A rental firm lends spraying equipment to farms and contractors. It needs a battery-powered crop-spraying drone that folds for transport. Customers collect it in a van, carry it across a field, unfold it, spray, wash it down and bring it back, often the same day. Most have had an hour's training. They will set it down hard, knock it against the van and leave it wet.

It must open and close by hand without tools, and it must refuse to start if it is not properly unfolded. Batteries are changed at the field edge without tools. The firm's own mechanics repair it, so damaged parts must come off one at a time. The firm also wants to know how much liquid is on board. It already has charging stations for 51.8 V lithium packs.

This is a middle-priced machine. Repair cost over its life matters more than the lowest purchase price.

| Need | Target or limit |
|---|---|
| Yearly volume | 300 |
| Liquid carried | 20 L, 20 kg |
| Mass with battery, tank empty | 31.5 kg at most |
| Size for transport | 900 × 750 × 800 mm (length, width, height) at most |
| Electrical power, hovering with a full tank | 7 kW at most |
| Flight on one charge, leaving with a full tank and spraying it out | 7.7 minutes |
| Spray rate | 14 L/min |
| Spray width | 4 m or more |
| Standing on a side slope, full tank | 20° |
| Surroundings | outdoors, 0 to 40 °C, crop chemicals, daily hosing |

The designer's answer:

I start with the weight in the air. The brief allows 31.5 kg plus 20 kg of liquid, so 51.5 kg, or 126 N from each of four rotors. To manoeuvre and stop a descent I want about twice that available.

**How many rotors, and how they fold**

Four rotors of 1,092 mm lift 130 N each at 2,500 rpm and 265 N at 3,600 rpm. Six rotors with the same disc area would be 892 mm across. With 100 mm between discs their motors would stand 992 mm from the centre, against 869 mm for four, and two more arms would have to fold past the tank. I take four and accept that the aircraft cannot fly on after losing one. So the flight controller keeps it below 5 m and 7 m/s, and cuts all motors within half a second of losing one. Once the empty aircraft is down to 31.5 kg, the other three could first throw it off at 3 × 265 N / 31.5 kg = 25 m/s². It would still land within about 31 m, so I set the boundary 35 m clear of people. The cut must be tested, and the buyer has yet to say whether farms can keep that distance.

Open, the rotors cover a square of about 2.3 m, so the arms must fold. The front arms fold back and the rear arms forward. Each is 570 mm from pin to rotor, but the pins are only 449 mm apart lengthwise, so the arms overlap beside the tank and need two levels. The rear blades lie 98 mm above their tube. With the front tube's 20 mm radius that takes 118 mm. Level hinges with my 99 mm step between nose and tail would clash. I tilt both end members by 8.5°, which puts the folded tubes about 165 mm apart.

The tilt makes the open rotors lean. Rolling each motor 6° on its tube removes the lean across the arm. About 5.7° remains along it, and the flight controller trims that out. The closest discs, at the rear, stay about 118 mm apart.

**Frame, hinge and latch**

The frame is two milled 6061-T6 end members and two box beams of 20 × 60 × 2 mm, bolted over internal plugs. A welded frame would have fewer joints, but one bent beam would scrap it. At full thrust a rotor bends its beam at the farther harness hole with up to 265 N × 0.56 m = 148 N m. With 13 mm of the bottom wall cut away there, that gives 48 MPa. The hole's edge can see three times that, 144 MPa, against a yield of about 240 MPa; its fatigue life must still be worked out.

The arms are 40 mm woven carbon tubes with a 2 mm wall. At the socket's mouth they see 265 N × 0.474 m = 126 N m, or 58 MPa. At the fold pin it is 151 N m. The two bushes stand 23 mm apart, so each takes 6.6 kN, 60 MPa on 10 × 11 mm. The 10 mm pin works hardest: 3.5 kN from each fork plate, 10 mm from the bush's middle, bends it to about 360 MPa. In hover it is half that. A2 stainless can yield at 210 MPa, so the pin is 17-4PH, hardened to yield at about 1,000 MPa. This needs a load test.

A screwed collar could hold the arm open, but a hurried customer can leave it half tight. I use an over-centre lever and a link instead. The link is a turnbuckle, so a mechanic can reset the preload as faces wear. The lever goes 3.5° past dead centre, and a sprung catch holds it there. A magnet in its pad works a Hall switch in the tube, and arming stays blocked until all four levers are shut. Folded, each arm snaps into a TPU clip on the beam.

**Rotors**

Each propeller sits straight on a bought outrunner motor rated at 5.5 N m, 12 N m peak. Full thrust takes 11.5 N m. Loaded hover takes 5.6 N m at 130 N, slightly over the continuous rating. With a full tank this design comes to about 55 kg, and hover then takes about 5.8 N m. The speed controllers are rated at 60 A, 120 A peak, against 36 A in hover and about 90 A in bursts.

The blades are moulded in PA6-GF30, in two hands. Each has a moulded-in aluminium bush that turns on a hardened sleeve. The root bolt clamps the sleeve, so it can be tight while the blade still swings. I estimate 71 MPa in the root at full speed. Wet PA6-GF30 breaks at about 110 MPa, and sooner when hot or fatigued, so the blade's life must be calculated and then proved by a spin test.

Two like nylon halves clamp the motor to its tube. The motor's bolts come up on metal spacers, so creep in the nylon cannot slacken them.

**Liquid and spray**

The tank is rotationally moulded HDPE with a 3 mm wall. Blow moulding would suit the shape, but its tool is hard to justify for 300 a year. The threaded inserts are heat-set into blind pockets, so none pierces the wall. The tank rests on three weighing modules, which tell the customer what is left.

Two pumps of 8 L/min feed two spinning-disc atomisers under the rear motors, 1.2 m apart. Each hangs on a stalk that puts its disc about 320 mm below the tube. A folded rear motor is only 323 mm above the ground, so the stalks must fold too. A 4 N m detent hinge holds the stalk's 0.75 N m up to 5 g.

**Power and leads**

Flying 7.7 minutes at 7 kW uses 898 Wh, or 17.3 Ah at 51.8 V. A 20 Ah pack leaves 13% in reserve. It drops onto two pointed guides ahead of the tank, and a sprung pin locks it.

Copper busbars share out the current. At a 6 mm stud hole they have 18 × 8 mm of metal, so 360 A in a burst is 2.5 A/mm². Each bar is potted in its own cell against spray. The potting is a silicone gel that peels out; in hard resin, one bad lug would cost the whole board. The leads from the nose to the tail and the rear arms run inside the beams. Every arm's leads loop through a lined way in its hinge, because unfolding pushes about 55 mm of lead back. Plugs at the speed controllers let an arm come off; a rear arm also needs its hose and atomiser lead freed.

**Landing**

Each skid is one bent tube, 25 × 2 mm, arched between two feet so that a clod under its middle does not rock the aircraft. If 55 kg lands at 2 g on one skid, each foot takes 540 N. At 102 mm from the foot, the front leg's bend sees 55 N m, or 72 MPa.

**Making it**

At 300 a year I mill the hinge parts, hubs and plugs, and laser-cut the trays and brackets from 5052 sheet, so they need no tools of their own. Nylon fittings, TPU feet and clips and ASA covers are injection moulded. That is a heavy tooling bill, so I repeat parts: one motor base is used eight times per aircraft. Moulded parts get draft and even walls, and the covers meet at level seams.

**Assembly and service**

The frame is bolted up first, then the battery cradle, skids, power board and nose electronics. Each arm is built aside and pinned on. Covers, tank and propellers follow. To lift the tank out, a mechanic opens the front arms, unplugs the pumps and sensor, frees the hoses, takes out two screws, slides the tank back 8 mm and lifts.

**Check against the brief**

- Liquid, 20 L and 20 kg: the tank has the room, about 21 L up to the filler's neck, but 20 kg is missed within the take-off mass, as the next line shows.
- Mass, 31.5 kg: missed. My tally is about 35 kg, to be weighed. To stay at 51.5 kg in the air, the customer may load only 16.5 kg; the weighing modules let the flight controller enforce that. The extra 3.5 kg must come out, first from the end members and the 8 kg pack, which must still hold 20 Ah; failing that, I must ask the buyer whether 35 kg empty and 16.5 kg of liquid will do.
- Transport size: met, about 812 × 674 × 711 mm against 900 × 750 × 800 mm.
- Carrying across a field: at 35 kg it takes two people, and the model has no handles; I must add them.
- Hard set-downs and knocks: the skid's 72 MPa is under a third of its yield, but the nylon leg sockets have still to be calculated, then drop-tested.
- Hover power, 7 kW: missed at the start. 145 A × 51.8 V is 7.5 kW with a full tank. It falls below 7 kW, and the motors return to their rating, after about 3 L. With the 3.5 kg gone it starts at 7.5 × (51.5/55)^1.5 = 6.8 kW, and each motor at 5.6 × 126/130 = 5.4 N m. Both pass by 3% or less on estimates, so a hover with a full tank must measure them.
- Flight, 7.7 minutes: to be tested. Current falls from 145 to 75 A as the tank empties; 17.3 Ah at a mean 110 A, plus 16 A for spraying, gives about 8 minutes. Held full, it would be 7.2.
- Spray rate, 14 L/min: the pumps are rated at 16 together; to be tested through the hoses.
- Spray width, 4 m: to be tested.
- Side slope, 20°: met. The feet stand at least 207 mm from the centre line. With the centre of mass taken at the tank's middle, 470 mm up, it tips at about 24°.
- Tool-free folding and battery change: met, but the front arms must be open to lift the pack out. Whether an hour's training is enough must be tried with customers.
- Refusing to start when not unfolded: met for the four arm latches, missed for the stalks, which have no switch. Each needs a Hall switch that blocks arming until it is down. I still have to work out a seat for its magnet in the hollow stalk, a way for its lead past the hose in the tube, and a second switch input on the speed controller.
- Repair one part at a time: met for arms, blades, skids and the other covers; missed for the tail cover, which lies under the tank, for a beam, which comes off only with an end member, and for the arms' leads at the power board. Its gel peels out, so that one lug can be changed; hosing must prove the gel. But front and rear arms share lugs, and a new lug costs each lead the 11 mm in the old crimp. Without that slack the sound lead must be renewed too, so I have to find room for it in the loops at the hinges. For the tail cover and beams, I must ask the buyer whether the extra dismantling will do.
- Showing the liquid on board: the three modules weigh it; accuracy to be tested.
- Existing chargers: met in voltage, with a 51.8 V pack. The firm must tell me their plugs and charging current.
- Heat, chemicals and hosing: to be tested.
- 300 a year: the processes suit it. Price and repair cost: not costed; both must be before release.

There is no stop button on the aircraft; the motor cut is on the remote control.

**Too heavy, no handles, and no switch on the stalks**

The weight saving, the handles, the stalk switches and the slack in the arm leads aren't in the model that follows. All four hold up its release, and so do the tests of the fold pins, the blades, the motor cut and the gel.

design.py (build123d, millimetres) builds the pieces and their assembly, and ends with product, the parts list, where each made piece names the folder of its shop programs. Its other words: bodies: what moves as one, the first standing still; joins: how the copies of a body hold; joints: a tree, each at 0 in the pose drawn; stops: copies that meet at the end of a range; loops: pins that close a linkage; springs: their two ends; cables: drawn only; order: each copy with the way it comes from, and how far; show: about six seconds of the product at work; carries: the load of its use; yearly: how many are made in a year; spec: the ratings, loads, sizes and flows of such a product; drives: what moves each axis; tools: tool points with their payload; balances: it walks, flies, swims or balances. Part 1 of 4:

FILE: design.py
"""Four-rotor crop sprayer for 20 L, with arms, blades and nozzle stalks folded for transport. The nose points to -y."""
import math
from functools import cache

from build123d import *


ADD, CUT, KEEP = Mode.ADD, Mode.SUBTRACT, Mode.INTERSECT
PLAN, SIDE = Plane.XY, Plane.YZ  # sketches in (x, y) and (y, z)
FRONT = Plane.XZ  # sketches in (x, z), with depth along -y
BOTH = (1, -1)
DRAFT = 1.0
FINE_DRAFT = 0.6
PITCH = {3: 0.5, 4: 0.7, 5: 0.8, 6: 1.0, 8: 1.25}  # ISO 261 coarse
CLEAR = {3: 3.4, 4: 4.5, 5: 5.5, 6: 6.6, 8: 8.5}
PILOT = 3.4  # for 4.2 thread-forming screws

# Frame: two end members, tilted alike, and two sloping beams between their fold pins
TILT = 8.5
NOSE_Y, NOSE_Z, TAIL_Y, TAIL_Z = -246, 506, 203, 407
PIN_X = 202
MEMBER_HALF, MEMBER_IN, MEMBER_OUT, MEMBER_FLOOR = 25, 14, -52, 3
FORK_HALF, FORK_FLOOR = 18, 18
RIB_X = 52
WAY_Y, WAY_D, LINER_D, LINER_L = -24, 23, 25, 46  # cable way through fork and socket, lined where the leads slide
COVER_THREAD = 11
BEAM_X, BEAM_W, BEAM_H, BEAM_WALL = 154, 20, 60, 2
BEAM_SPAN = math.hypot(TAIL_Y - NOSE_Y, NOSE_Z - TAIL_Z)
BEAM_SLOPE = math.degrees(math.atan2(NOSE_Z - TAIL_Z, TAIL_Y - NOSE_Y))
MITRE = TILT + BEAM_SLOPE
BEAM_START = MEMBER_IN / math.cos(math.radians(MITRE))
BEAM_OUT, BEAM_IN = BEAM_X + BEAM_W / 2, BEAM_X - BEAM_W / 2
PLUG_BOLT_Z, PLUG_SEAT, PLUG_L, PLUG_LEAD = 10, 27, 112, 1.5
DOWEL_D, DOWEL_L, DOWEL_Z = 4, 12, 18  # a pair of spring pins takes a beam's twist from each plug
PLUG_HOLES = [(40, -18), (63, 1), (104, -16), (104, 4)]
CRADLE_HOLES = PLUG_HOLES[1:]
CELL_S, CELL_PITCH, CELL_BOLT = 140, 28, 20
CELL_HOLES = [(CELL_S + s * CELL_PITCH / 2, CELL_BOLT) for s in BOTH]
HARNESS_IN, HARNESS_HOLE = (140, 168), 13  # round holes below, two leads to each, keep the box stiff in twist
HARNESS_OUT = BEAM_SPAN - PLUG_L - 32  # slot in the inner wall
NUT_WAY, CLINCH_HOLE = 13, 6.4  # low clinch nuts are pressed in through the inner wall and leave the harness its room
CELL_X, CELL_Y, CELL_TOP = 157, -114, 530
CHEEK_Y, LUG_X, LUG_Z, LUG_PITCH, LUG_T = -90, 149, 544, 13, 3  # the tank's front lugs

# Arm fold and its over-centre latch, about the fold pin
FOLD, REAR_SPLAY = 132, 2
TUBE_D, TUBE_WALL, TUBE_U = 40, 2, 20
ARM_L, MOTOR_ROLL = 570, 6
SOCKET_D, SOCKET_FROM, SOCKET_TO, SOCKET_DEPTH = 50, 32, 96, 60
KNUCKLE_HALF, RIB_HALF, RIB_U = 16.9, 14, 46
HEEL_Y = (-40, -45)  # the stop face begins beside the liner, so that no edge stands in the cable way
CLAMP_SCREWS, CLAMP_SEAT = [(-6, 56), (-6, 84)], 9
CROSS_PIN_Y = 74
LEVER_PIVOT, LUG = (-9, -64), (55, 58)
LEVER_ARM, LEVER_L, LEVER_ROOT, LEVER_TIP, LEVER_BACK = 90, 124, 17.8, 12, 9
PRELOAD, OVER_CENTRE = 0.11, 3.5  # the latch gives by so much at dead centre; the shut lever lies so many degrees past it, where half of that, 400 N, is left in the link
FOLD_GIVE = 0.12
EYE_W, EYE_SLOT, SLEEVE_D, SLEEVE_L, SLEEVE_THREAD, TOMMY_D = 6, 6.4, 7, 40, 13, 2.5
EYE_L, JAM_NUT_SLOT = 25, 9.6
LINK_PIN_D, LINK_PIN_GRIP, CLIP_GROOVE = 4.95, 29.2, (4, 0.75)  # groove for DIN 6799 size 4
CATCH_TRAVEL, CATCH_HALF, CATCH_IN = 4, 14.4, -LEVER_BACK - 0.2
SPRING_FROM, SPRING_L, SPRING_D, SPRING_Z = 86, 16, 4, 8.3
PAD_S, PAD_H = 115, 13
MAGNET_OFFSET, MAGNET_TOP, SENSOR_Y = 6.5, PAD_H - 2, 151  # the Hall switch in the tube sees 33 mT with the lever shut, 15 mT 1.3 degrees before, 5 mT at dead centre
CLIP_Y, CLIP_W, CLIP_WEB, CLIP_TAB, CLIP_BOLTS = 175, 24, 4, 7.5, (-52, -80)
COLLAR_D, COLLAR_SCREW, COLLAR_EAR, COLLAR_BOSS = 46, (27, 0), 5, 11

# Motor mount, about the point where tube and rotor axes meet
BASE_W, BASE_L, BASE_H, BASE_WALL = 64, 72, 26, 3
BASE_BOLTS = [(sx * 25.5, sy * 29) for sx in BOTH for sy in BOTH]
SPACER_D, SPACER_L = 8, 2 * BASE_H - 0.3  # the motor's bolts close the halves by 0.3, then come up on metal spacers
FLANGE_SCREWS, FLANGE_T = [(sx * 25.5, sy * 12) for sx in BOTH for sy in BOTH], 4  # lamp and nozzle bracket have screws of their own
TUBE_PAST = 35
MOTOR_TOP, BELL_D, FAN_D, STATOR_D = 77, 104, 124, 96
BEARINGS_Z = (32, 56)
HUB_T, HUB_W, BLADE_R, ROOT_T, WASHER_T, PLATE_T = 14, 32, 41, 14, 0.5, 5
ROOT_D, ROOT_FILLET, ROOT_BUSH_D, PIVOT_D = 34, 3, 20, 10  # an uncored ring, blended into the blade's neck, round a moulded-in bush
BUSH_RIM_D, BUSH_RIM_T, BUSH_RIM_R = 28, 4, 1  # a rim round the bush's middle keys it in and keeps the ring's walls even
HUB_FLOOR, WAVE_GAP = 7, 2  # a wave spring, 3.5 free and 0.9 solid, keeps the blade's friction
ROOT_GAP = ROOT_T + 2 * WASHER_T + WAVE_GAP
HUB_SEAT, PLATE_SEAT = 4, 3  # each blade turns on a hardened sleeve, seated in hub and plate and clamped solid by the root bolt
PIVOT_L, PIVOT_BORE, PIVOT_PLAY = HUB_SEAT + ROOT_GAP + PLATE_SEAT, 6.4, 0.04
HUB_TOP, HUB_STOP, BLADE_SWING = HUB_T + ROOT_GAP - 1, 23, 100
HUB_SCREWS = [(sx * 14, sy * 8) for sx in BOTH for sy in BOTH]
BLADE_Z = MOTOR_TOP + HUB_T + WASHER_T + ROOT_T / 2
# A rotor lifts 130 N at 2500 rpm and 5.6 N m, and 265 N at 3600 rpm and 11.5 N m
# from the bolt: chord, leading edge, thickness, pitch angle, height
BLADE_ROWS = [(5, 31, 15.5, 4.9, 0, 0), (28, 34, 16, 5.2, 6, 0.7), (52, 47, 18, 5.3, 15, 1.8), (84, 68, 22, 5, 19, 2.3), (125, 77, 24, 4.5, 17, 2), (190, 73, 23, 4.4, 12.5, 0.6),
              (260, 64, 20, 4.2, 9.5, -1), (330, 55, 17, 3.8, 7.5, -3), (400, 45, 14, 3.3, 6.5, -7), (450, 37, 10, 2.8, 5.5, -12), (482, 29, 4, 2.3, 5, -18), (505, 20, -4, 1.8, 5, -25)]
ESC_Y, ESC_LUG_Z, PHASES = -147, 17, (-7, 0, 7)
ESC_SCREWS = [(sx * 25, sy * 27) for sx in BOTH for sy in BOTH]
GUARD_PLAN = [(31, -84, 4), (59, -18, 48), (59, 27, 48), (24, 62, 48)]
GUARD_FOOT, GUARD_BELT, GUARD_TOP = -38, 30, 44

# Nozzle stalk
STALK_PIVOT, STALK_YAW = (-2, -84), 6
STALK_L, STALK_D, STALK_ROOT, STALK_SCREW_R, STALK_HEEL = 163, 52, 20, 20, -20
CHEEK_IN, CHEEK_OUT = 9.9, 14.4
DETENT_SEAT, DETENT_PEG_R, DETENT_PEG_D, DETENT_JOURNAL, DETENT_SQUARE = CHEEK_OUT - 0.45, 9.3, 3.5, 12, 8  # 4 N m hold the stalk's 0.75 N m up to 5 g
DETENT_PEG_HOLE = DETENT_PEG_D - 0.1
TIES = [(45, 15.8, 14.4), (95, 18.3, 15.4)]  # hose ties: along the stalk, and its half width and half height there
ATOMISER_L, FLARE_D, INLET_R, DISC_D = 58, 80, 33, 70
DISC_Z = ATOMISER_L + 7  # the vanes throw from 5.2 to 7 clear below the atomiser's flange

# Skids
SKID_D, SKID_WALL, SKID_R, SKID_X, SKID_Z, SKID_LEAN, SKID_TOE = 25, 2, 50, 214, 17, 10, 1.4
LEG_X, LEG_Y, LEG_STUB = 160, (-21, -13), (125, 98)  # front, rear
LEG_FLANGE, LEG_DEPTH = 4, 46
LEG_BOLTS = [(sx * 14, sy * 20) for sx in BOTH for sy in BOTH]
LEG_CLAMPS, LEG_EAR = [(20, -28), (20, -42)], 6
SKID_TURNS = [(-390, 138), (-337, SKID_Z), (-236, SKID_Z), (-153, 119), (153, 119), (236, SKID_Z), (396, SKID_Z)]
FOOT_Y, FOOT_EAR_Z, FOOT_EAR = 282, 20, 5
CROSS_D, CROSS_Z, CROSS_GAP = 22, 155, 16
TEE_SCREWS, TEE_BOSS = [(24, 18), (19, -18)], 9

# Tank
TANK_WALL, TANK_TAIL_SEAT, TANK_MIDDLE = 3, 465, [0, 35, 470]
INSERT_D, INSERT_L, POCKET_L = 8, 10, 11  # the wall runs unbroken round blind pockets; the rotary mould holds no inserts, so they are heat-set
SADDLE_Y, SADDLE_T, SADDLE_SLIDE = 195, 3, 8  # a plate spreads the tail's load; its keyhole slides under the head of the weighing button
SADDLE_SCREWS = [(sx * 46, SADDLE_Y + sy * 26) for sx in BOTH for sy in BOTH]
NECK_Y, NECK_Z, NECK_TILT, NECK_D, NECK_H, NECK_BORE = 140, 574, 8, 132, 32, 96
CAP_BORE, CAP_H, CAP_WALL, VENT_Z, VENT_BARB = 146, 33, 3, 61, 10.2
GASKET_D, GASKET_T, SEAL_GAP = 122, 5, 3.5  # sponge, squeezed by 30% with about 80 N
THREAD_D, THREAD_LEAD, THREAD_FROM, THREAD_TO = 143, 12, -45, 90  # two starts, in degrees from the shut cap's tongues; 3 of play on each diameter
CAP_TONGUE, CAP_OFF = 31, 112  # the cap lifts off after so many degrees; its thread is two tongues, moulded through windows
CAP_Z = NECK_H + SEAL_GAP + CAP_WALL - CAP_H
SUMP_Y, SUMP_Z, SUMP_SLOPE = 28, 248, 46.5
OUTLET_Y, OUTLET_Z, OUTLET_TILT, OUTLET_BARB = -59, 260, 37, 52
SPIGOT_HOLE, SPIGOT_D, SPIGOT_L, PORT_HOLE, PORT_H = 25, 40, 15, 16, 6  # spin-welded fittings: M40 x 2 for the outlet, M12 x 1 for the level sensor
PLATE_NUTS = [(sx * 50, s) for sx in BOTH for s in (58, 142)]
PUMP_S, PUMP_H, PUMP_X, PUMP_FOOT, PUMP_PLATE, PUMP_SOCKET = 100, 28, 24, 6.6, 4, 74
PUMP_SCREWS = [(56, s * 31) for s in BOTH]
LEVEL_S, HOSE_NUT = 22, 16  # a ring nut clamps the hose at each port of outlet, pumps and meter

# Covers
WALL = 2.5
SEAM_Z, CHIN_Z, TAIL_SEAM, TAIL_FLOOR, TAIL_TOP = 490, 449, 401, 360, 459
NOSE_PLAN = [(74, -400), (142, -373), (164, -338), (169, -296), (163, -208)]
BEAK_PLAN = [(51, -424), (77, -396), (80, -300)]
ROOF_Y = (-440, -385, -330, -275, -195)
ROOF = [(0, (496, 538, 569, 583, 580)), (90, (488, 527, 560, 576, 571)), (180, (452, 488, 522, 548, 548))]
POST_X, POST_Y, POST_TOP = 136, -259, 583
NOSE_SCREWS = [(s * x, y) for s in BOTH for x, y in ((63, -390), (147, -339))]
NOSE_REAR_SCREWS = [(s * 100, -240) for s in BOTH]
NOSE_REAR_SEAT = 536
CHIN_SCREWS = [(s * RIB_X, y) for s in BOTH for y in (-286, -256)]
ROD_X, ROD_Y, CHIN_PORT = 132, -313, (0, -340)
TAIL_PLAN = [(161, 166), (161, 285), (70, 321)]
TAIL_FIXINGS = [(s * RIB_X, y) for s in BOTH for y in (198, 238)]
TAIL_SEATS, BUTTON_HOLE, TAIL_DISH = (436, 442) * 2, (0, 215), 453  # the cover dips under the tank's saddle
TAIL_SCREWS = [(s * x, y) for s in BOTH for x, y in ((128, 280), (60, 304))]
TAIL_NOTCHES = [(s * 88, 262) for s in BOTH]  # for the harness
TERRAIN_Y, TERRAIN_SCREW_X = 290, 40

# Avionics and supply
TRAY_Y, TRAY_Z, TRAY_T, TRAY_RISE = -342, 463, 3, 30
TRAY_SCREWS = [(sx * 82, sy * 22) for sx in BOTH for sy in BOTH]
TRAY_POSTS = [(sx * 70, sy * 26) for sx in BOTH for sy in BOTH]
MODULE_X, MODULE_EAR, MODULE_W, MODULE_L = 34, 27, 50, 44
PORT_X, PORT_Z, LINK_PLUG_L, HARNESS_PLUG_L, SPRAY_PORT = 14, 9, 18, 12, (33, -4, 18.5)  # sockets face forward and outward
MODULE_SCREWS = [(sx * MODULE_X, sy * MODULE_EAR) for sx in BOTH for sy in BOTH]
RADAR_Y, RADAR_TILT, RADAR_S, LAMP_S, BRACKET_T = -383, 10, 33, 87, 4
RADAR_SCREWS = [(sx * 14, s) for s in (RADAR_S, LAMP_S) for sx in BOTH]
BRACKET_SCREWS = [(s * 15, y) for s in BOTH for y in (-362, -324)]
BOARD_W, BOARD_FROM, BOARD_TO, BOARD_T, BOARD_Y, BOARD_RISE = 116, -63, 31, 1.6, -19, 8
BOARD_HOLES = [(sx * RIB_X, sy * 25) for sx in BOTH for sy in BOTH]
BOARD_OUTLETS, BOARD_SENSE, LEAD_PITCH = [(s * 38, 23) for s in BOTH], (-24, 24), 7.2
BUS_Y, BUS_T, BUS_LIFT = (-14.5, -45.5), 8, 1  # plus and minus bars; each is bolted to plated pads through two copper washers, clear of the board's mask
BOX_W, BOX_CELL, BOX_WALL, BOX_H = 97, 29, 2, 22  # each bar is potted in a cell of its own
BUS_BOLTS, BUS_STUDS = [(s * 35, 0) for s in BOTH], [(18, -6), (2, 6), (-20, 0)]
PACK_W, PACK_FROM, PACK_TO, PACK_Z, PACK_TOP = 262, -205, -124, 315, 552  # a pack of 5 L, low in its bay
PACK_Y = (PACK_FROM + PACK_TO) / 2
GUIDE_SCREWS = (340, 440)
LOCK_Y, LOCK_Z, LOCK_GAP = PACK_Y + 20, 360, 0.8  # a sprung pin clicks into the pack once it is home
LOCK_D, LOCK_PIN, LOCK_TRAVEL, LOCK_THREAD = 12, 6, 6, 20  # index plunger M12 x 1.5
SHELF_Z, CONTACT_Y, CONTACT_TOP, SHELF_BOLT = 518, -219, 570, -12
CONTACTS, GUIDE_PIN = (7, 12, 17, 22, 27), 36  # the guide pins carry no current

# Tube terminals for M6, 16 and 25 mm2: palm width and thickness, length overall, tube diameter and bore, crimp length
ARM_LUG, BATTERY_LUG, LUG_HOLE = (12, 2, 30, 7.5, 5.5, 11), (14, 2.5, 34, 9.5, 7, 13), 6.4

NOSE = Pos(0, NOSE_Y, NOSE_Z) * Rot(X=TILT)
TAIL = Pos(0, TAIL_Y, TAIL_Z) * Rot(X=TILT) * Rot(Z=180)
BEAM = Pos(0, NOSE_Y, NOSE_Z) * Rot(X=-BEAM_SLOPE)
NECK = Pos(0, NECK_Y, NECK_Z) * Rot(X=-NECK_TILT)
SLOPE = Pos(0, SUMP_Y, SUMP_Z) * Rot(X=SUMP_SLOPE) * Rot(Y=180)  # y up the tank's rear slope, z out of it
OUTLET = Pos(0, OUTLET_Y, OUTLET_Z) * Rot(X=180 - OUTLET_TILT)
RADAR = Pos(0, RADAR_Y, CHIN_Z) * Rot(X=90 - RADAR_TILT) * Rot(Z=180)  # y down the bracket, z forward


# ---------------------------------------------------------------- sketches and features
def point(place, x=0, y=0, z=0):
    return (place * Pos(x, y, z)).position


def way(place, x=0, y=0, z=0):
    return point(place, x, y, z) - point(place)


def turned(p, degrees):
    a = math.radians(degrees)
    return p[0] * math.cos(a) - p[1] * math.sin(a), p[0] * math.sin(a) + p[1] * math.cos(a)


def tan(degrees):
    return math.tan(math.radians(degrees))


def mirrored(half):
    """The corners of a symmetric outline, from those of its right half."""
    return [*half, *[(-p[0], *p[1:]) for p in reversed(half)]]


def outline(corners, radius=0):
    """A polygon; a corner's third number is its own radius."""
    face = Face(Wire.make_polygon([p[:2] for p in corners]))
    for p in corners:
        if r := p[2] if len(p) > 2 else radius:
            face = face.fillet_2d(r, [face.vertices().sort_by_distance(p[:2])[0]])
    return face


def oblong(w, h, radius=0, at=(0, 0)):
    return outline([(at[0] + sx * w / 2, at[1] + sy * h / 2) for sx, sy in ((1, -1), (1, 1), (-1, 1), (-1, -1))], radius)


def slot(length, width, at=(0, 0), angle=0):
    with BuildSketch() as sketch:
        with Locations(at):
            SlotOverall(length, width, rotation=angle)
    return sketch.face()


def pad(face, start, end, draft=0, on=PLAN, mode=ADD):
    """Extrudes a sketch from start to end; with draft it narrows toward the end."""
    face, along = on.offset(start) * face, on.z_dir * math.copysign(1, end - start)
    return extrude(face if face.normal_at().dot(along) > 0 else -face, abs(end - start), taper=draft, mode=mode)


def post(spots, d, start, end, draft=0, on=PLAN, mode=ADD):
    """Round bosses of diameter d at start; with draft they narrow toward the end."""
    h, along = abs(end - start), on.z_dir * math.copysign(1, end - start)
    planes = [Plane(on.from_local_coords((*p, start)), x_dir=on.x_dir, z_dir=along) for p in spots]
    add([Solid.make_cone(d / 2, d / 2 - h * tan(draft), h, p) if draft else Solid.make_cylinder(d / 2, h, p) for p in planes], mode=mode)


def hole(spots, d, start, end, draft=0, on=PLAN):
    post(spots, d, start, end, draft, on, CUT)


def tapped(spots, d, start, end, on=PLAN):
    """Blind threads, with the tap drill three pitches deeper."""
    hole(spots, d, start, end, on=on)
    hole(spots, round(d - PITCH[d], 1), start, end + math.copysign(3 * PITCH[d], end - start), on=on)


def spun(profile, on=PLAN, mode=ADD):
    """Revolves corners (r, z) about the plane's normal."""
    revolve(on * (FRONT * outline(profile)), Axis(on.origin, on.z_dir), mode=mode)


def ring(n, r, start=0):
    return [turned((r, 0), start + k * 360 / n) for k in range(n)]


def facets(corners, on=PLAN, lean=0):
    """Planes through the sides of a convex outline, facing out and leaning in along the sketch's normal."""
    spots = [on.from_local_coords(p) for p in corners]
    middle, planes = sum(spots, Vector()) / len(spots), []
    for a, b in zip(spots, spots[1:] + spots[:1]):
        out = (b - a).cross(on.z_dir).normalized()
        planes.append(Plane(a, z_dir=out * math.copysign(1, out.dot(a - middle)) + on.z_dir * tan(lean)))
    return planes


def facet(at, out):
    """A plane, and its twin on the other side of the aircraft."""
    return [Plane((s * at[0], *at[1:]), z_dir=(s * out[0], *out[1:])) for s in (BOTH if out[0] else (1,))]


def block(planes, radius, inset=0):
    """The convex body behind the planes with all edges rounded; inset gives the room inside a wall of that thickness."""
    body = Solid.make_box(3000, 3000, 3000, Plane((-1500, -1500, -1500)))
    for plane in planes:
        knife = plane.offset(-max(radius, inset))
        body = body.cut(Solid.make_box(9000, 9000, 9000, Plane(knife.from_local_coords((-4500, -4500)), knife.x_dir, knife.z_dir))).solid()
    return body.offset_3d([], radius - inset, kind=Kind.ARC) if radius > inset else body


def creases(body):
    """The edges at which two faces meet at an angle."""
    normals = {}
    for face in body.faces():
        for edge in face.edges():
            if edge.length > 0.001:
                normals.setdefault(edge, []).append(face.normal_at(edge @ 0.5))
    return [edge for edge, (first, *others) in normals.items() if any(first.get_angle(other) > 3 for other in others)]


def folded(path, t, width):
    """Sheet bent to an inside radius of one thickness: path (y, z) is one face, the metal lies to its left."""
    p = [Vector(c) for c in path]
    runs = [(b - a).normalized() for a, b in zip(p, p[1:])]
    near, far = [], []
    for c, a, b in zip(p, runs[:1] + runs, runs + runs[-1:]):
        bend = a.cross(b).Z
        q = c + Vector(-a.Y - b.Y, a.X + b.X) * (t / (1 + a.dot(b)))
        radii = (0, 0) if abs(bend) < 1e-9 else (2 * t, t) if bend > 0 else (t, 2 * t)
        near.append((c.X, c.Y, radii[0]))
        far.append((q.X, q.Y, radii[1]))
    pad(outline(near + far[::-1]), -width / 2, width / 2, on=SIDE)


O = [(0, 0)]


# ---------------------------------------------------------------- frame
def member_height(place, y, face):
    """Height of an end member's top (1) or bottom (-1) face."""
    return point(place).Z + (y - point(place).Y) * tan(TILT) + face * MEMBER_HALF / math.cos(math.radians(TILT))


def plumb_threads(place, spots, face):
    """M4 threads for the covers, upright in the aircraft."""
    for spot in spots:
        z = member_height(place, spot[1], face)
        tapped([spot], 4, z + face, z - COVER_THREAD * face, on=Plane(place.inverse()))


def end_member(leg_y):
    """A ribbed cross member with the fixed half of an arm hinge at each end."""
    top, fork = MEMBER_HALF, PIN_X - FORK_FLOOR
    with BuildPart() as member:
        pad(outline(mirrored([(166, MEMBER_OUT, 12), (180, -73, 6), (202, -73, 7), (200, -42, 12), (214, -26, 10), (222, -6, 10), (209, MEMBER_IN, 12)])), -top, top)
        pad(oblong(2 * RIB_X - 10, 58, 11, (0, -19)), MEMBER_FLOOR - top, top, mode=CUT)
        for s in BOTH:
            pad(oblong(83, 52, 11, (s * 98.5, -22)), MEMBER_FLOOR - top, top, mode=CUT)
            pad(oblong(52, 26, 11, (s * 100, WAY_Y)), -top, top, mode=CUT)  # drain and hose window
            pad(oblong(60, 120, 0, (s * (fork + 30), -30)), -FORK_HALF, FORK_HALF, mode=CUT)
            hole([(s * PIN_X, 0)], 10, -top, top)
            hole([(s * (PIN_X + LEVER_PIVOT[0]), LEVER_PIVOT[1])], 6, -top, top)
            hole([(WAY_Y, 0)], LINER_D, s * 130, s * fork, on=SIDE)
            hole([(s * BEAM_X, k * DOWEL_Z) for k in BOTH], DOWEL_D, -MEMBER_IN, DOWEL_L / 2 + 1 - MEMBER_IN, on=FRONT)
            tapped([(s * BEAM_X, k * PLUG_BOLT_Z) for k in BOTH], 6, -MEMBER_IN, 0, on=FRONT)
            tapped([(s * LEG_X + x, leg_y + y) for x, y in LEG_BOLTS], 5, -top, 10 - top)
        hole([(0, -19)], 12, -top, 0)  # drain
    return member.part


def make_front_member():
    with BuildPart() as member:
        add(end_member(LEG_Y[0]))
        tapped([(x, BOARD_Y + y) for x, y in BOARD_HOLES], 3, MEMBER_HALF, MEMBER_HALF - 7.5)
        tapped([(s * RIB_X, SHELF_BOLT) for s in BOTH], 5, -MEMBER_IN, -4, on=FRONT)
        plumb_threads(NOSE, NOSE_REAR_SCREWS, 1)
        plumb_threads(NOSE, CHIN_SCREWS, -1)
    return member.part


def make_rear_member():
    with BuildPart() as member:
        add(end_member(LEG_Y[1]))
        plumb_threads(TAIL, TAIL_FIXINGS, 1)
        for face in BOTH:  # weighing module above, flow meter below
            tapped([(s * RIB_X, -19) for s in BOTH], 4, face * MEMBER_HALF, face * (MEMBER_HALF - 10))
    return member.part


def clip_bolts(front):
    """Where a stowage clip's bolts pass the beam, along and across it."""
    spots = [turned((CLIP_Y, z), MITRE) for z in CLIP_BOLTS]
    return spots if front else [(BEAM_SPAN - s, -h) for s, h in spots]


BEAM_END_HOLES = PLUG_HOLES[:1] + [(BEAM_SPAN - s, -h) for s, h in PLUG_HOLES]
CLIP_HOLES = clip_bolts(True) + clip_bolts(False)


def side_beam(side):
    lean = BEAM_H * tan(MITRE)
    with BuildPart() as beam:
        pad(oblong(BEAM_W, BEAM_H), 0, -BEAM_SPAN, on=FRONT)
        pad(oblong(BEAM_W - 2 * BEAM_WALL, BEAM_H - 2 * BEAM_WALL), 0, -BEAM_SPAN, on=FRONT, mode=CUT)
        ends = (BEAM_START, BEAM_SPAN - BEAM_START)
        pad(outline([(ends[0] + lean, -BEAM_H), (ends[1] + lean, -BEAM_H), (ends[1] - lean, BEAM_H), (ends[0] - lean, BEAM_H)]), -BEAM_W, BEAM_W, on=SIDE, mode=KEEP)
        hole(BEAM_END_HOLES + CRADLE_HOLES, CLEAR[5], -BEAM_W, BEAM_W, on=SIDE)
        hole(CELL_HOLES + CLIP_HOLES, CLINCH_HOLE, 0, side * BEAM_W, on=SIDE)
        hole(CELL_HOLES + CLIP_HOLES, NUT_WAY, 0, -side * BEAM_W, on=SIDE)
        hole([(0, s) for s in HARNESS_IN], HARNESS_HOLE, 0, -BEAM_H)
        pad(slot(56, 24, (HARNESS_OUT, 0)), 0, -side * BEAM_W, on=SIDE, mode=CUT)
    return beam.part


def make_left_beam():
    return side_beam(1)


def make_right_beam():
    return side_beam(-1)


def make_beam_plug():
    """Bolted to an end member; the beam slides over it."""
    half, high = BEAM_W / 2 - BEAM_WALL - 0.15, BEAM_H / 2 - BEAM_WALL - 0.15
    lean, square = high * tan(MITRE), Plane(Rot(X=MITRE) * FRONT.location)
    notch = [(*turned((PLUG_SEAT, 0), MITRE), 4.2), (PLUG_SEAT / math.cos(math.radians(MITRE)) - lean, high)]  # seat of the upper bolt
    with BuildPart() as plug:
        pad(outline([(BEAM_START + lean, -high), (PLUG_L, -high, 4), (PLUG_L, 20, 4), (79, 9, 4.5), (72, high, 2), *notch, (BEAM_START - lean, high)]), -half, half, on=SIDE)
        hole(PLUG_HOLES, CLEAR[5], -half, half, on=SIDE)
        bolts = [(0, k * PLUG_BOLT_Z) for k in BOTH]
        hole(bolts, CLEAR[6], 0, -PLUG_SEAT, on=square)
        hole(bolts[1:], 11, -PLUG_SEAT, -90, on=square)
        hole([(0, k * DOWEL_Z) for k in BOTH], DOWEL_D, -MEMBER_IN, -MEMBER_IN - DOWEL_L / 2 - 1, on=square)
        for s in BOTH:  # lead-in
            pad(outline([(s * half, PLUG_L - PLUG_LEAD), (s * half, PLUG_L), (s * (half - PLUG_LEAD), PLUG_L)]), -high, high, mode=CUT)
    return plug.part


def arm_clip(splay):
    """A ribbed fork on the beam that springs over the folded arm's collar; the tube's axis is the origin."""
    r = COLLAR_D / 2
    back = BEAM_OUT - clip_x(splay)
    jaw = [(-48, -14, 14), (-48, 22, 16), (-24, 44, 16), (8, 43, 8), (28, 35, 1), (27, 29, 1), (13.5, 16.5, 3), (0, 0), (13.5, -16.5, 3), (26, -28, 1), (25, -34, 1), (2, -41, 6)]
    with BuildPart() as clip:
        for s in BOTH:
            end = s * CLIP_W / 2
            pad(outline(jaw + [(back + CLIP_TAB, -44, 3), (back + CLIP_TAB, -89), (back, -89), (back, -30, 4)]), 0, end, FINE_DRAFT, FRONT)
        for s in BOTH:
            end = s * CLIP_W / 2
            hole(O, COLLAR_D, 0, end * 1.2, -FINE_DRAFT - splay, FRONT)
            for a, reach in ((68, 38), (96, 39), (124, 44), (152, 45), (180, 44), (208, 46), (236, 42), (264, 37), (292, 36)):
                pad(outline([turned((r + 3.5, 0), a - 10), turned((reach, 0), a - 11), turned((reach, 0), a + 11), turned((r + 3.5, 0), a + 10)], 1), end, s * CLIP_WEB / 2, DRAFT, FRONT, CUT)
            pad(outline([(back + 3.5, -30.5), (back + 3.5, -40.5), (-25, -39), (-37, -31.5), (-47, -19.5)], 0.8), end, s * CLIP_WEB / 2, DRAFT, FRONT, CUT)
        hole([(0, z) for z in CLIP_BOLTS], CLEAR[5], back - 1, back + CLIP_TAB + 1, on=SIDE)
    return clip.part


def make_arm_collar():
    """A slit ring that keeps the stowage clip off the carbon."""
    x, r = COLLAR_SCREW[0], COLLAR_D / 2
    with BuildPart() as collar:
        for s in BOTH:
            post(O, COLLAR_D, 0, s * CLIP_W / 2, FINE_DRAFT, FRONT)
            pad(outline([(16, -9), (x, -9), (x, COLLAR_EAR - 1), (16, COLLAR_EAR - 1)]), 0, s * 3, DRAFT, FRONT)
        post([COLLAR_SCREW], 8.4, -COLLAR_BOSS, COLLAR_EAR)
        for s in BOTH:
            hole(O, TUBE_D, 0, s * CLIP_W, -FINE_DRAFT, FRONT)
            pad(oblong(30, 2, 0, COLLAR_SCREW), s * CLIP_W, 0, FINE_DRAFT, FRONT, CUT)
        pad(outline([(-r - 1, -CLIP_W), (0.8 - r, -CLIP_W), (0.5 - r, 0), (0.8 - r, CLIP_W), (-r - 1, CLIP_W)]), -8, 8, mode=CUT)  # flat for the gate
        hole([COLLAR_SCREW], CLEAR[4], 0, COLLAR_EAR)
        hole([COLLAR_SCREW], PILOT, 0, -COLLAR_BOSS)
    return collar.part


def clip_x(splay):
    return PIN_X + TUBE_U / math.cos(math.radians(splay)) + CLIP_Y * tan(splay)


def make_front_arm_clip():
    return arm_clip(0)


def make_rear_arm_clip():
    return arm_clip(REAR_SPLAY)


# ---------------------------------------------------------------- skids
def skid_corners(side):
    """The corners of a skid's centre line, from the front leg's top to the rear leg's."""
    top = -MEMBER_HALF - LEG_FLANGE
    front = [point(NOSE, side * LEG_X, LEG_Y[0], z) for z in (top, -LEG_STUB[0])]
    rear = [point(TAIL, -side * LEG_X, LEG_Y[1], z) for z in (-LEG_STUB[1], top)]
    return front + [Vector(side * (SKID_X - (z - SKID_Z) * tan(SKID_LEAN) - y * tan(SKID_TOE)), y, z) for y, z in SKID_TURNS] + rear


def skid(side):
    corners = skid_corners(side)
    with BuildPart() as tube:
        with BuildLine() as path:
            start = corners[0]
            for a, b, c in zip(corners, corners[1:], corners[2:]):
                into, out = (b - a).normalized(), (c - b).normalized()
                reach = SKID_R * tan(into.get_angle(out) / 2)
                Line(start, b - into * reach)
                TangentArc(b - into * reach, start := b + out * reach, tangent=into)
            Line(start, corners[-1])
        with BuildSketch(Plane(corners[0], z_dir=corners[1] - corners[0])):
            Circle(SKID_D / 2)
            Circle(SKID_D / 2 - SKID_WALL, mode=CUT)
        sweep(path=path.wire())
    return tube.part


def make_left_skid():
    return skid(1)


def make_right_skid():
    return skid(-1)


def make_leg_socket(bored=True):
    mouth = -LEG_FLANGE - LEG_DEPTH
    with BuildPart() as socket:
        pad(oblong(42, 52, 6), 0, -LEG_FLANGE, DRAFT)
        post(O, 34, -LEG_FLANGE, mouth, DRAFT)
        pad(oblong(2 * LEG_EAR + 0.7, 14, 1.5, (0, 18.5)), -LEG_FLANGE, mouth, FINE_DRAFT)
        for angle, reach in ((0, 20.5), (180, 20.5), (255, 25), (285, 25)):  # gussets
            loft([PLAN.offset(z).rotated((0, 0, angle)) * oblong(r - 13, w, 0, ((r + 13) / 2, 0)) for z, r, w in ((-LEG_FLANGE, reach, 3.2), (mouth + 3, 17, 2))])
        hole(O, SKID_D - 0.4 * (not bored), mouth, -LEG_FLANGE, FINE_DRAFT * (not bored))
        hole(O, 18, -LEG_FLANGE, 0, DRAFT)
        hole(O, SKID_D + 1.6, mouth, mouth + 1.2, 45)
        pad(oblong(5.2, 20, 0, (0, 19)), mouth, -LEG_FLANGE, FINE_DRAFT, mode=CUT)
        hole(LEG_CLAMPS, CLEAR[4], -8, 8, on=SIDE)
        hole(LEG_BOLTS, CLEAR[5], 0, -LEG_FLANGE)
    return socket.part


def foot_room(side):
    with BuildPart() as room:
        post(O, SKID_D, 0, side * 50, -FINE_DRAFT, FRONT)
        pad(oblong(2.8, 22, 0, (0, 20)), side * 50, 0, FINE_DRAFT, FRONT)
    return room.part


def make_foot():
    """A sleeve that is sprung over the skid and drawn shut by one screw."""
    sole = -SKID_Z
    with BuildPart() as ribs:
        for s in BOTH:
            for k in BOTH:
                pad(outline([(k * 20, sole), (k * 17, sole), (k * 4.5, 22), (k * 7.5, 22)]), 0, s * 21, DRAFT, SIDE)
        pad(outline(mirrored([(13, sole - 1), (20, -8, 8), (20, 6, 12), (6, 23)])), -25, 25, on=FRONT, mode=KEEP)
    with BuildPart() as foot:
        for s in BOTH:
            pad(outline(mirrored([(19, sole), (6.5, 22)])), 0, s * 18, DRAFT, SIDE)
        post(O, SKID_D + 7, -25, 25, on=FRONT, mode=KEEP)
        add(ribs.part)
        for s in BOTH:
            pad(outline(mirrored([(18.5, sole), (17.5, sole + 4)])), 0, s * 10, DRAFT, SIDE)
            pad(outline(mirrored([(9, 12), (5, 27, 4)])), 0, s * FOOT_EAR, DRAFT, SIDE)
        add([foot_room(s) for s in BOTH], mode=CUT)
        hole([(0, FOOT_EAR_Z)], CLEAR[4], -8, 8, on=SIDE)
    return foot.part


def tee_place(side):
    """x along the cross tube, y up the rear leg's plane."""
    low, high = skid_corners(side)[-3:-1]
    leg, inward = high - low, Vector(-side, 0, 0)
    return Plane(low + leg * ((CROSS_Z - low.Z) / leg.Z), x_dir=inward, z_dir=inward.cross(leg)).location


TEE_ANGLE = (skid_corners(1)[-2] - skid_corners(1)[-3]).get_angle(Vector(-1, 0, 0))
CROSS_HALF = round(point(tee_place(1)).X - CROSS_GAP)


def tee_half(side, bore, boss):
    leg = Plane((0, 0, 0), x_dir=(0, 0, -side), z_dir=(*turned((1, 0), TEE_ANGLE), 0))
    branch = Plane((0, 0, 0), x_dir=(0, 0, -side), z_dir=(1, 0, 0))
    with BuildPart() as half:
        spun([(0, -33), (SKID_D / 2 + 3, -31, 1), (SKID_D / 2 + 3, 31, 1), (0, 33)], leg)
        spun([(0, 0), (CROSS_D / 2 + 3, 0), (CROSS_D / 2 + 3, 54, 1), (0, 56)], branch)
        pad(outline([(0, -29), (28, -26), (44, -6), (42, 6), (22, 28), (8, 29)], 3), 0, side * 3.5, 2)
        post(TEE_SCREWS, 9.5, 0, side * boss, DRAFT)
        hole(O, SKID_D, -40, 40, on=leg)
        hole(O, CROSS_D, 0, 60, on=branch)
        pad(oblong(150, 150), side * 0.4, -side * 30, mode=CUT)  # the gap that the screws close
        hole(TEE_SCREWS, bore, side * boss, 0, FINE_DRAFT)
    return half.part


def make_tee_cap():
    return tee_half(1, CLEAR[4], TEE_BOSS)


def make_tee_body():
    return tee_half(-1, PILOT, TEE_BOSS + 2)  # the screws' points stay inside


def make_cross_tube():
    with BuildPart() as tube:
        post(O, CROSS_D, -CROSS_HALF, CROSS_HALF, on=SIDE)
        hole(O, CROSS_D - 3, -CROSS_HALF, CROSS_HALF, on=SIDE)
    return tube.part


# ---------------------------------------------------------------- arm fold and latch
LINK_L = LEVER_ARM - math.dist(turned(LUG, -FOLD), LEVER_PIVOT) + PRELOAD


def make_arm_socket():
    """The moving half of the hinge. Its heel meets the floor of the fork when the arm is open."""
    heel = [turned((-FORK_FLOOR, y), FOLD) for y in HEEL_Y]
    with BuildPart() as socket:
        with BuildSketch(FRONT.offset(-SOCKET_FROM)) as section:
            with Locations((TUBE_U, 0)):
                Circle(SOCKET_D / 2)
                Rectangle(100, 2 * RIB_HALF)
            fillet(section.vertices().filter_by(lambda v: abs(v.X - TUBE_U) < SOCKET_D / 2), 10.5)
        extrude(amount=SOCKET_FROM - SOCKET_TO - 5)
        pad(oblong(100, 60, 0, (TUBE_U, SOCKET_FROM - 30)), -KNUCKLE_HALF, KNUCKLE_HALF)
        lug = [(RIB_U, LUG[1] - 12, 5.5), (LUG[0] + 7, LUG[1] - 4, 6), (LUG[0] + 7, LUG[1] + 5, 6), (RIB_U, LUG[1] + 14, 5.5)]
        keeper = [(RIB_U, SOCKET_TO + 5), (RIB_U - 2.5, SOCKET_TO + 5), (RIB_U - 2.5, SOCKET_TO)]  # the safety catch slides under this lip
        pad(outline([(-13, -13, 12.9), (13, -13, 12.9), (13, heel[0][1], 6.5), heel[0], heel[1], (RIB_U, 22), *lug, *keeper, (-13, SOCKET_TO)]), -30, 30, mode=KEEP)
        hole([(TUBE_U, 0)], TUBE_D, -SOCKET_TO, SOCKET_DEPTH - SOCKET_TO, on=FRONT)
        hole([(TUBE_U + 5, 0)], WAY_D, -SOCKET_TO, 0, on=FRONT)
        hole(O, 12, -20, 20)
        hole([LUG], 5, -20, 20)
        hole([(TUBE_U, CROSS_PIN_Y)], 5, -30, 30)
        pad(oblong(20, 50, 0, (RIB_U + 11, LUG[1])), -EYE_SLOT / 2, EYE_SLOT / 2, mode=CUT)
        pad(slot(160, 63, (-29.5, 110), 90), -1, 1, mode=CUT)  # clamp slit, with the saw's run-out
        hole(CLAMP_SCREWS, 5, 0, -20)
        hole(CLAMP_SCREWS, CLEAR[5], 0, 20)
        hole(CLAMP_SCREWS, 9.5, CLAMP_SEAT, 25)
    return socket.part


def make_latch_lever():
    """x runs from the pivot to the link pin; the arm lies on the +y side."""
    back = -LEVER_BACK
    with BuildPart() as lever:
        pad(outline([(-10, -2, 6.5), (15, -19, 12), (36, -19, 30), (66, back, 30), (LEVER_L, back, 3), (LEVER_L, 1), (103, 1, 5.5), (96, 6.5, 5), (85, 6.5, 5), (77, 0, 6),
                     (38, 0, 6), (29, -10, 5.5), (14, -10, 5.5), (4, 10, 6.5)]), -LEVER_ROOT, LEVER_ROOT)
        taper = [(-15, LEVER_ROOT), (45, LEVER_ROOT, 40), (68, CATCH_HALF + 0.4, 1), (71.5, LEVER_TIP, 6.5), (130, LEVER_TIP)]
        pad(outline(taper + [(p[0], -p[1], *p[2:]) for p in reversed(taper)]), -20, 25, on=FRONT, mode=KEEP)
        hole(O, 6.1, -20, 20)
        hole([(LEVER_ARM, 0)], 5, -20, 20)
        pad(slot(80, SLEEVE_D + 0.4, (60, 0)), -12, 6.5, on=FRONT, mode=CUT)  # the link lies here when the latch is shut
        pad(oblong(55, JAM_NUT_SLOT, 3.2, (55, 0)), -12, 6.5, on=FRONT, mode=CUT)
        pad(oblong(SPRING_L + 7, 5, 1.6, (SPRING_FROM + (SPRING_L - 6) / 2, SPRING_Z)), LEVER_BACK, LEVER_BACK - 4.6, on=FRONT, mode=CUT)
        hole([(PAD_S, 0)], 4, -2, 10, on=FRONT)
    return lever.part


def make_safety_catch():
    """Slides on the lever; a spring keeps its two fingers under the socket's lip until the tab is pulled. Each has a 60 degree ramp, and a shoe on the lever right beneath it."""
    outer = CATCH_IN - WALL
    with BuildPart() as catch:
        for s in BOTH:
            pad(outline([(79, outer), (100.5, outer, 2), (103.5, outer - 9, 0.5), (106.5, outer - 9, 0.5), (104, outer), (104, 5, 3), (82, 16.1, 3), (65.1, 16.1), (62.5, 11.6),
                         (62.5, 0.15), (75, 0.15)]), 0, s * CATCH_HALF, FINE_DRAFT)
            pad(oblong(12, 5.6, 1.2, (62, 8.2)), s * CATCH_HALF, 0, FINE_DRAFT, mode=CUT)
        add(catch_channel(), mode=CUT)
        pad(oblong(3, 3.6, 0, (SPRING_FROM - 1.5, SPRING_Z)), -CATCH_IN, -CATCH_IN - 4, FINE_DRAFT, FRONT)  # spring seat
        pad(slot(LINK_PIN_D + CATCH_TRAVEL, 5.3, (LEVER_ARM - CATCH_TRAVEL / 2, 0)), -20, 20, mode=CUT)
    return catch.part


def catch_channel():
    with BuildPart() as channel:
        pad(oblong(60, 2 * LEVER_TIP + 0.4, 0, (85, 0)), -CATCH_IN, -45, -FINE_DRAFT, FRONT)
    return channel.part


def make_lever_pad():
    """The red stop that meets the arm tube past dead centre."""
    with BuildPart() as stop:
        pad(oblong(17, 23, 4), 0, PAD_H, 3)
        fillet(stop.edges().group_by(Axis.Z)[-1], 2)
        spun([(0, 0), (2.1, 0), (2.1, -10.1), (2.3, -10.1), (1.6, -12), (0, -12)])  # the barb comes out behind the lever
        hole(ring(2, MAGNET_OFFSET, 90), 6, 0, MAGNET_TOP, FINE_DRAFT)
        hole(ring(2, 5), 3.5, 0, MAGNET_TOP - 1, FINE_DRAFT)
    return stop.part


def make_link_sleeve():
    """A turnbuckle: a pin in the cross hole turns it until the shut latch presses the heel home with 600 N, and two jam nuts lock it."""
    with BuildPart() as sleeve:
        post(O, SLEEVE_D, 0, SLEEVE_L)
        chamfer(sleeve.edges().filter_by(GeomType.CIRCLE), 0.3)
        tapped(O, 5, 0, SLEEVE_THREAD)
        tapped(O, 5, SLEEVE_L, SLEEVE_L - SLEEVE_THREAD)  # left-hand
        hole([(0, SLEEVE_L / 2)], TOMMY_D, -SLEEVE_D, SLEEVE_D, on=FRONT)
    return sleeve.part


def make_link_pin():
    r, (groove, wide), end = LINK_PIN_D / 2, CLIP_GROOVE, -LINK_PIN_GRIP
    with BuildPart() as pin:
        spun([(0, 2), (4.5, 2), (4.5, 0), (r, 0), (r, end), (groove / 2, end), (groove / 2, end - wide), (r, end - wide), (r, end - 2), (r - 0.5, end - 2.5), (0, end - 2.5)])
    return pin.part


def make_catch_spring():
    return sleeve(SPRING_D - 1, SPRING_D, SPRING_L)


def arm_tube(roll):
    start = SOCKET_TO - SOCKET_DEPTH - ARM_L
    with BuildPart() as tube:
        post(O, TUBE_D, -start, -TUBE_PAST, on=FRONT)
        hole(O, TUBE_D - 2 * TUBE_WALL, -start, -TUBE_PAST, on=FRONT)
        hole(O, 5.1, -30, 30, on=SIDE)
        hole([(0, CROSS_PIN_Y - ARM_L)], 5, -30, 30, on=PLAN.rotated((0, -roll, 0)))
        pad(slot(44, 18, (0, ESC_Y), 90), 0, 30, mode=CUT)  # the leads rise into the controller
    return tube.part


# ---------------------------------------------------------------- motor mount and propeller
def make_motor_base():
    """One of two like halves that the motor's bolts draw onto the tube."""
    gap, roof = 0.5, BASE_H - BASE_WALL
    with BuildPart() as base:
        pad(oblong(BASE_W, BASE_L, 6), gap, BASE_H, DRAFT)
        for y, length in ((6.2, 9.2), (-6.2, 9.2), (23.1, 19.8), (-23.1, 19.8)):  # the middle rib backs the cross bolt
            pad(oblong(BASE_W - 2 * BASE_WALL, length, 3, (0, y)), gap, roof, DRAFT, mode=CUT)
        post(BASE_BOLTS, SPACER_D + 4, roof, gap, FINE_DRAFT)
        post(FLANGE_SCREWS, 8.4, roof, 9, FINE_DRAFT)
        hole(FLANGE_SCREWS, PILOT, BASE_H, 12, FINE_DRAFT)
        hole(O, TUBE_D, -40, 40, on=FRONT)
        hole(O, 5.1, -40, 40, on=SIDE)
        hole(BASE_BOLTS, SPACER_D + 0.7, BASE_H, 0, FINE_DRAFT)
    return base.part


def base_flange():
    """The foot of a lamp or nozzle bracket; its corners are cut away round the motor's bolts."""
    x, y = BASE_W / 2 - 1, BASE_L / 2 - 1
    pad(outline(mirrored([(19, -y), (19, -22), (x, -22), (x, 22), (19, 22), (19, y)]), 3), -BASE_H, -BASE_H - FLANGE_T, DRAFT)
    hole(FLANGE_SCREWS, CLEAR[4], -BASE_H, -BASE_H - FLANGE_T)


def guard_room():
    """What the guard leaves free for motor base, motor foot, tube and hose."""
    top = GUARD_TOP + 1
    with BuildPart() as room:
        pad(oblong(BASE_W - 0.8, BASE_L - 0.8, 6), top, -40, FINE_DRAFT)  # the foam is stretched over the base
        post(O, 98, top, BASE_H, 2)
        post(O, BELL_D + 3, top, top - 3.5, 2)
        pad(outline(mirrored([(TUBE_D / 2 - 0.6, -TUBE_D / 2 - 0.3, 20), (TUBE_D / 2 + 2.9, top)])), 30, 90, on=FRONT)
        pad(oblong(200, 180), top, -50, 3, mode=KEEP)
        pad(oblong(20, 30, 7, (0, 39)), top, -40, DRAFT)  # hose way
    return room.part


def guard_window(side):
    with BuildPart() as window:
        pad(oblong(21, 28, 3, (0, 2)), side * 90, side * 25, 2, SIDE)
    return window.part


def make_motor_guard():
    cheeks = [((36.5, 0), (1, 0, -0.345)), ((25, 48), (1, 1, -0.27)), ((0, 58), (0, 1, -0.1)), ((0, -41), (0, -1, -0.66)), ((0, 0), (0, 0, -1))]
    with BuildPart() as guard:
        pad(outline(mirrored(GUARD_PLAN)), GUARD_BELT, GUARD_TOP, 4)
        chamfer(guard.edges().group_by(Axis.Z)[-1], 2.5)
        pad(outline(mirrored(GUARD_PLAN)), GUARD_BELT, GUARD_FOOT - 1, DRAFT)
        add(block([plane for spot, out in cheeks for plane in facet((*spot, GUARD_FOOT), out)] + facet((0, 0, 60), (0, 0, 1)), 4), mode=KEEP)
        add([guard_room(), guard_window(1), guard_window(-1)], mode=CUT)
    return guard.part


def make_controller_clamp():
    r, half = TUBE_D / 2, 32
    with BuildPart() as bands:
        for _, y in ESC_SCREWS[:2]:
            pad(oblong(70, 8, 0, (0, y)), ESC_LUG_Z - 1, -30, DRAFT)
        pad(outline(mirrored([(r + 3.85, -r - 4.2, r + 4.2), (r + 4.55, ESC_LUG_Z - 1)])), -half, half, on=FRONT, mode=KEEP)
    with BuildPart() as clamp:
        pad(outline(mirrored([(r + 2.65, -r - 3, r + 3), (r + 3.35, ESC_LUG_Z - 1)])), -half, half, on=FRONT)
        pad(oblong(70, 2 * half), ESC_LUG_Z - 1, -30, DRAFT, mode=KEEP)
        add(bands.part)
        post(ESC_SCREWS, 9, ESC_LUG_Z - 1, 3, DRAFT)
        pad(oblong(14, 38, 3), -r, -r - 4.5, 3)
        pad(outline(mirrored([(r - 0.34, -r, r - 0.005), (r + 0.31, ESC_LUG_Z)])), -40, 40, on=FRONT, mode=CUT)
        hole(ESC_SCREWS, PILOT, ESC_LUG_Z, 5, FINE_DRAFT)
    return clamp.part

def make_propeller_hub():
    """Two raised walls stop the blades."""
    with BuildPart() as hub:
        pad(slot(2 * BLADE_R + HUB_W, HUB_W), 0, HUB_T)
        for s in BOTH:
            pad(oblong(4, HUB_W - 2, 1.8, (s * (HUB_STOP - 2), 0)), HUB_T, HUB_TOP)
        pad(oblong(37, 25, 5.5), HUB_FLOOR, HUB_T, mode=CUT)
        hole(O, 15, 0, HUB_T)  # centres on the motor shaft
        hole(HUB_SCREWS, CLEAR[4], 0, HUB_T)
        hole(ring(2, BLADE_R), 6, 0, HUB_T)
        hole(ring(2, BLADE_R), PIVOT_D, HUB_T - HUB_SEAT, HUB_T)
    return hub.part


def make_clamp_plate():
    with BuildPart() as plate:
        pad(slot(2 * BLADE_R + HUB_W - 2, HUB_W - 2), 0, PLATE_T)
        pad(slot(2 * BLADE_R - 20, 14), PLATE_T - 2, PLATE_T, mode=CUT)
        hole(ring(2, BLADE_R), CLEAR[6], 0, PLATE_T)
        hole(ring(2, BLADE_R), PIVOT_D, 0, PLATE_SEAT)
    return plate.part


def make_blade_sleeve():
    with BuildPart() as pivot:
        post(O, PIVOT_D - PIVOT_PLAY, 0, PIVOT_L)
        chamfer(pivot.edges().filter_by(GeomType.CIRCLE), 0.3)
        hole(O, PIVOT_BORE, 0, PIVOT_L)
    return pivot.part


def make_blade_bush():
    """The knurl on its rim is drawn plain"""
    with BuildPart() as bush:
        post(O, BUSH_RIM_D, (ROOT_T - BUSH_RIM_T) / 2, (ROOT_T + BUSH_RIM_T) / 2)
        fillet(bush.edges().filter_by(GeomType.CIRCLE), BUSH_RIM_R)
        post(O, ROOT_BUSH_D, 0, ROOT_T)
        hole(O, PIVOT_D, 0, ROOT_T)
    return bush.part


def blade_point(row, hand, along, face):
    """A point of a cambered section: along the chord from 0 to 1, on the upper (1) or lower (-1) face."""
    span, chord, lead, thick, pitch, height = row
    blunt = max(0, 3.9 - span / 22)  # the edges thicken toward the neck
    half = 0.75 + blunt / 2 - 0.3 * along + (thick - blunt - 1.2) * 1.9 * along * (1 - along) * (1.45 - 0.9 * along)
    y, z = turned((lead - chord * along, 0.16 * (chord - 18) * along * (1 - along)), pitch)
    return Vector(span, hand * y, height + z + face * half)


def blade(hand):
    sections = []
    for row in BLADE_ROWS:
        upper, lower = [[blade_point(row, hand, t / 3, face) for t in range(4)[::face]] for face in BOTH]
        skins = [Edge.make_spline(points, parameters=range(4)) for points in (upper, lower)]
        sections.append(Face(Wire([skins[0], Edge.make_line(upper[-1], lower[0]), skins[1], Edge.make_line(lower[-1], upper[0])])))
    with BuildPart() as body:
        loft(sections)
        r, half = ROOT_D / 2, ROOT_T / 2
        spun([(0, -half), (r - 0.12, -half), (r, 0), (r - 0.12, half), (0, half)], PLAN.rotated((0, 0, 180)))
        fillet(body.edges().filter_by(lambda e: r / 2 < e.center().X < r + 1 and abs(e.center().Z) < half - 1), ROOT_FILLET)
        hole(O, ROOT_BUSH_D, -ROOT_T, ROOT_T)
        add(Pos(Z=-half) * make_blade_bush(), mode=CUT)
        pad(oblong(2, 8, 0, (-r - 0.94, 0)), -ROOT_T, ROOT_T, mode=CUT)  # flat for the gate
    return body.part


def make_propeller_blade_ccw():
    return blade(1)


def make_propeller_blade_cw():
    return blade(-1)


# ---------------------------------------------------------------- nozzles
def nozzle_bracket(side, drilled=True):
    """Two cheeks under the motor base, turned so that the stowed stalk clears the front leg."""
    y, z = STALK_PIVOT
    under = -BASE_H - FLANGE_T
    with BuildPart() as cheeks:
        pad(oblong(2 * CHEEK_OUT, 80), under, z - 20, FINE_DRAFT)
        pad(outline([(32, under), (29, -52, 20), (y + 10, z - 14, 14), (y - 15, z - 14, 12), (-24, under)]), -20, 20, on=SIDE, mode=KEEP)
        pad(oblong(2 * CHEEK_IN + 1.6, 100), z - 20, under, FINE_DRAFT, mode=CUT)
        pad(oblong(2 * CHEEK_IN + 4, 3.6, 0, (0, -15)), under, z + 12.3, FINE_DRAFT)  # web: its end stops the stowed stalk, its face the heel of the lowered one
        if drilled:
            hole([STALK_PIVOT], DETENT_SQUARE + 0.2, -20, 20, on=SIDE)
            hole([STALK_PIVOT], DETENT_JOURNAL + 0.2, 0, side * 20, on=SIDE)
            hole([(y + s * DETENT_PEG_R, z) for s in BOTH], DETENT_PEG_HOLE, 0, side * 20, on=SIDE)
    with BuildPart() as bracket:
        base_flange()
        add(cheeks.part, rotation=(0, 0, -side * STALK_YAW))
    return bracket.part


def make_left_nozzle_bracket():
    return nozzle_bracket(1)


def make_right_nozzle_bracket():
    return nozzle_bracket(-1)


def stalk_skin(inset):
    """The tapered stalk along z from its pivot, with four flutes for the atomiser's screws and the hose."""
    root = facet((STALK_ROOT / 2, 0, 0), (1, 0, -0.012)) + facet((0, 0, STALK_HEEL), (0, 0, -1)) + facet((0, 0, 60), (0, 0, 1))
    shank = facet((15, 0, 32), (1, 0, -0.05)) + facet((8, 0, 18), (1, 0, -0.5)) + facet((0, 0, 18), (0, 0, -1)) + facet((0, 0, 150), (0, 0, 1))
    for s in BOTH:
        root += facet((0, s * 11.8, 0), (0, s, -0.024))
        shank += facet((0, s * 14, 32), (0, s, -0.02))
    with BuildPart() as skin:
        add([block(root, 3.5, inset), block(shank, 9, inset)])
        spun([(0, 85), (11 - inset, 85), (24 - inset, 130, 40 - inset), (STALK_D / 2 - inset, STALK_L), (0, STALK_L)])
        hole(ring(4, STALK_SCREW_R + 4, 45), 15 + 2 * inset, STALK_L - 4 + 2 * inset, -30, -FINE_DRAFT)
    return skin.part


def make_nozzle_stalk():
    with BuildPart() as stalk:
        add(stalk_skin(0))
        add(stalk_skin(WALL), mode=CUT)
        pad(oblong(1, 5, 0, (STALK_D / 2 - 0.4, 0)), STALK_L, STALK_L - 2.8)  # flat for the gate
        hole(ring(4, STALK_SCREW_R, 45), CLEAR[3], STALK_L - 5, STALK_L)
        pad(oblong(DETENT_SQUARE + 0.1, DETENT_SQUARE + 0.1, 1), -20, 20, on=SIDE, mode=CUT)
        hole([(0, 4)], 6, STALK_HEEL, STALK_HEEL + WALL)  # lead to the atomiser
    return stalk.part


def make_spray_disc():
    with BuildPart() as disc:
        spun([(0, 0), (4.5, 0), (4.7, 7), (DISC_D / 2, 7), (DISC_D / 2 - 0.03, 9), (0, 9)])
        for k in range(18):  # radial vanes
            pad(oblong(19, 1.2, 0, (24.5, 0)), 7, 5.2, 3, PLAN.rotated((0, 0, 20 * k)))
        with BuildSketch():  # D bore on the motor's flatted shaft
            Circle(2.5)
            with Locations((3, 0)):
                Rectangle(2, 6, mode=CUT)
        extrude(amount=7, mode=CUT)
        hole(O, CLEAR[3], 0, 9)
    return disc.part


# ---------------------------------------------------------------- tank
LUG_INSERTS = [Pos(s * x, CHEEK_Y, LUG_Z) * Rot(X=90) for s in BOTH for x in (LUG_X, LUG_X - LUG_PITCH)]
SADDLE_INSERTS = [Pos(*spot, TANK_TAIL_SEAT) * Rot(X=180) for spot in SADDLE_SCREWS]
INSERTS = [SLOPE * Pos(*spot) for spot in PLATE_NUTS] + LUG_INSERTS + SADDLE_INSERTS


def neck_thread(inset):
    """One start of the filler's buttress thread; its flat flank faces down, and both ends run out into the neck."""
    root, crest, rise, soft = NECK_D / 2 - inset, THREAD_D / 2 - inset, THREAD_LEAD / 360, inset / TANK_WALL
    upper = [(r, 7.5 + 0.7 * (THREAD_D / 2 - r) - 1.2 * inset) for r in (crest, root - 2)]
    lower = [(root - 2, -2), (root - 0.3, 0), (root + 0.9, 2.1), (root + 3, inset)] if inset else [(root - 2, 0)]
    helix = Edge.make_helix(THREAD_LEAD, (THREAD_TO - THREAD_FROM) * rise, NECK_D / 2)
    with BuildPart() as ridge:
        add(Solid.sweep(FRONT * outline([*lower, (crest, inset, 1.6 * soft), (*upper[0], 1.6 * soft), upper[1]]), helix, is_frenet=True))
        post([turned((15, 0), (THREAD_TO - THREAD_FROM) / 2)], 2 * root - 9.5, -5, 25, mode=KEEP)
    return Pos(Z=CAP_Z + CAP_WALL + THREAD_FROM * rise) * Rot(Z=THREAD_FROM) * ridge.part
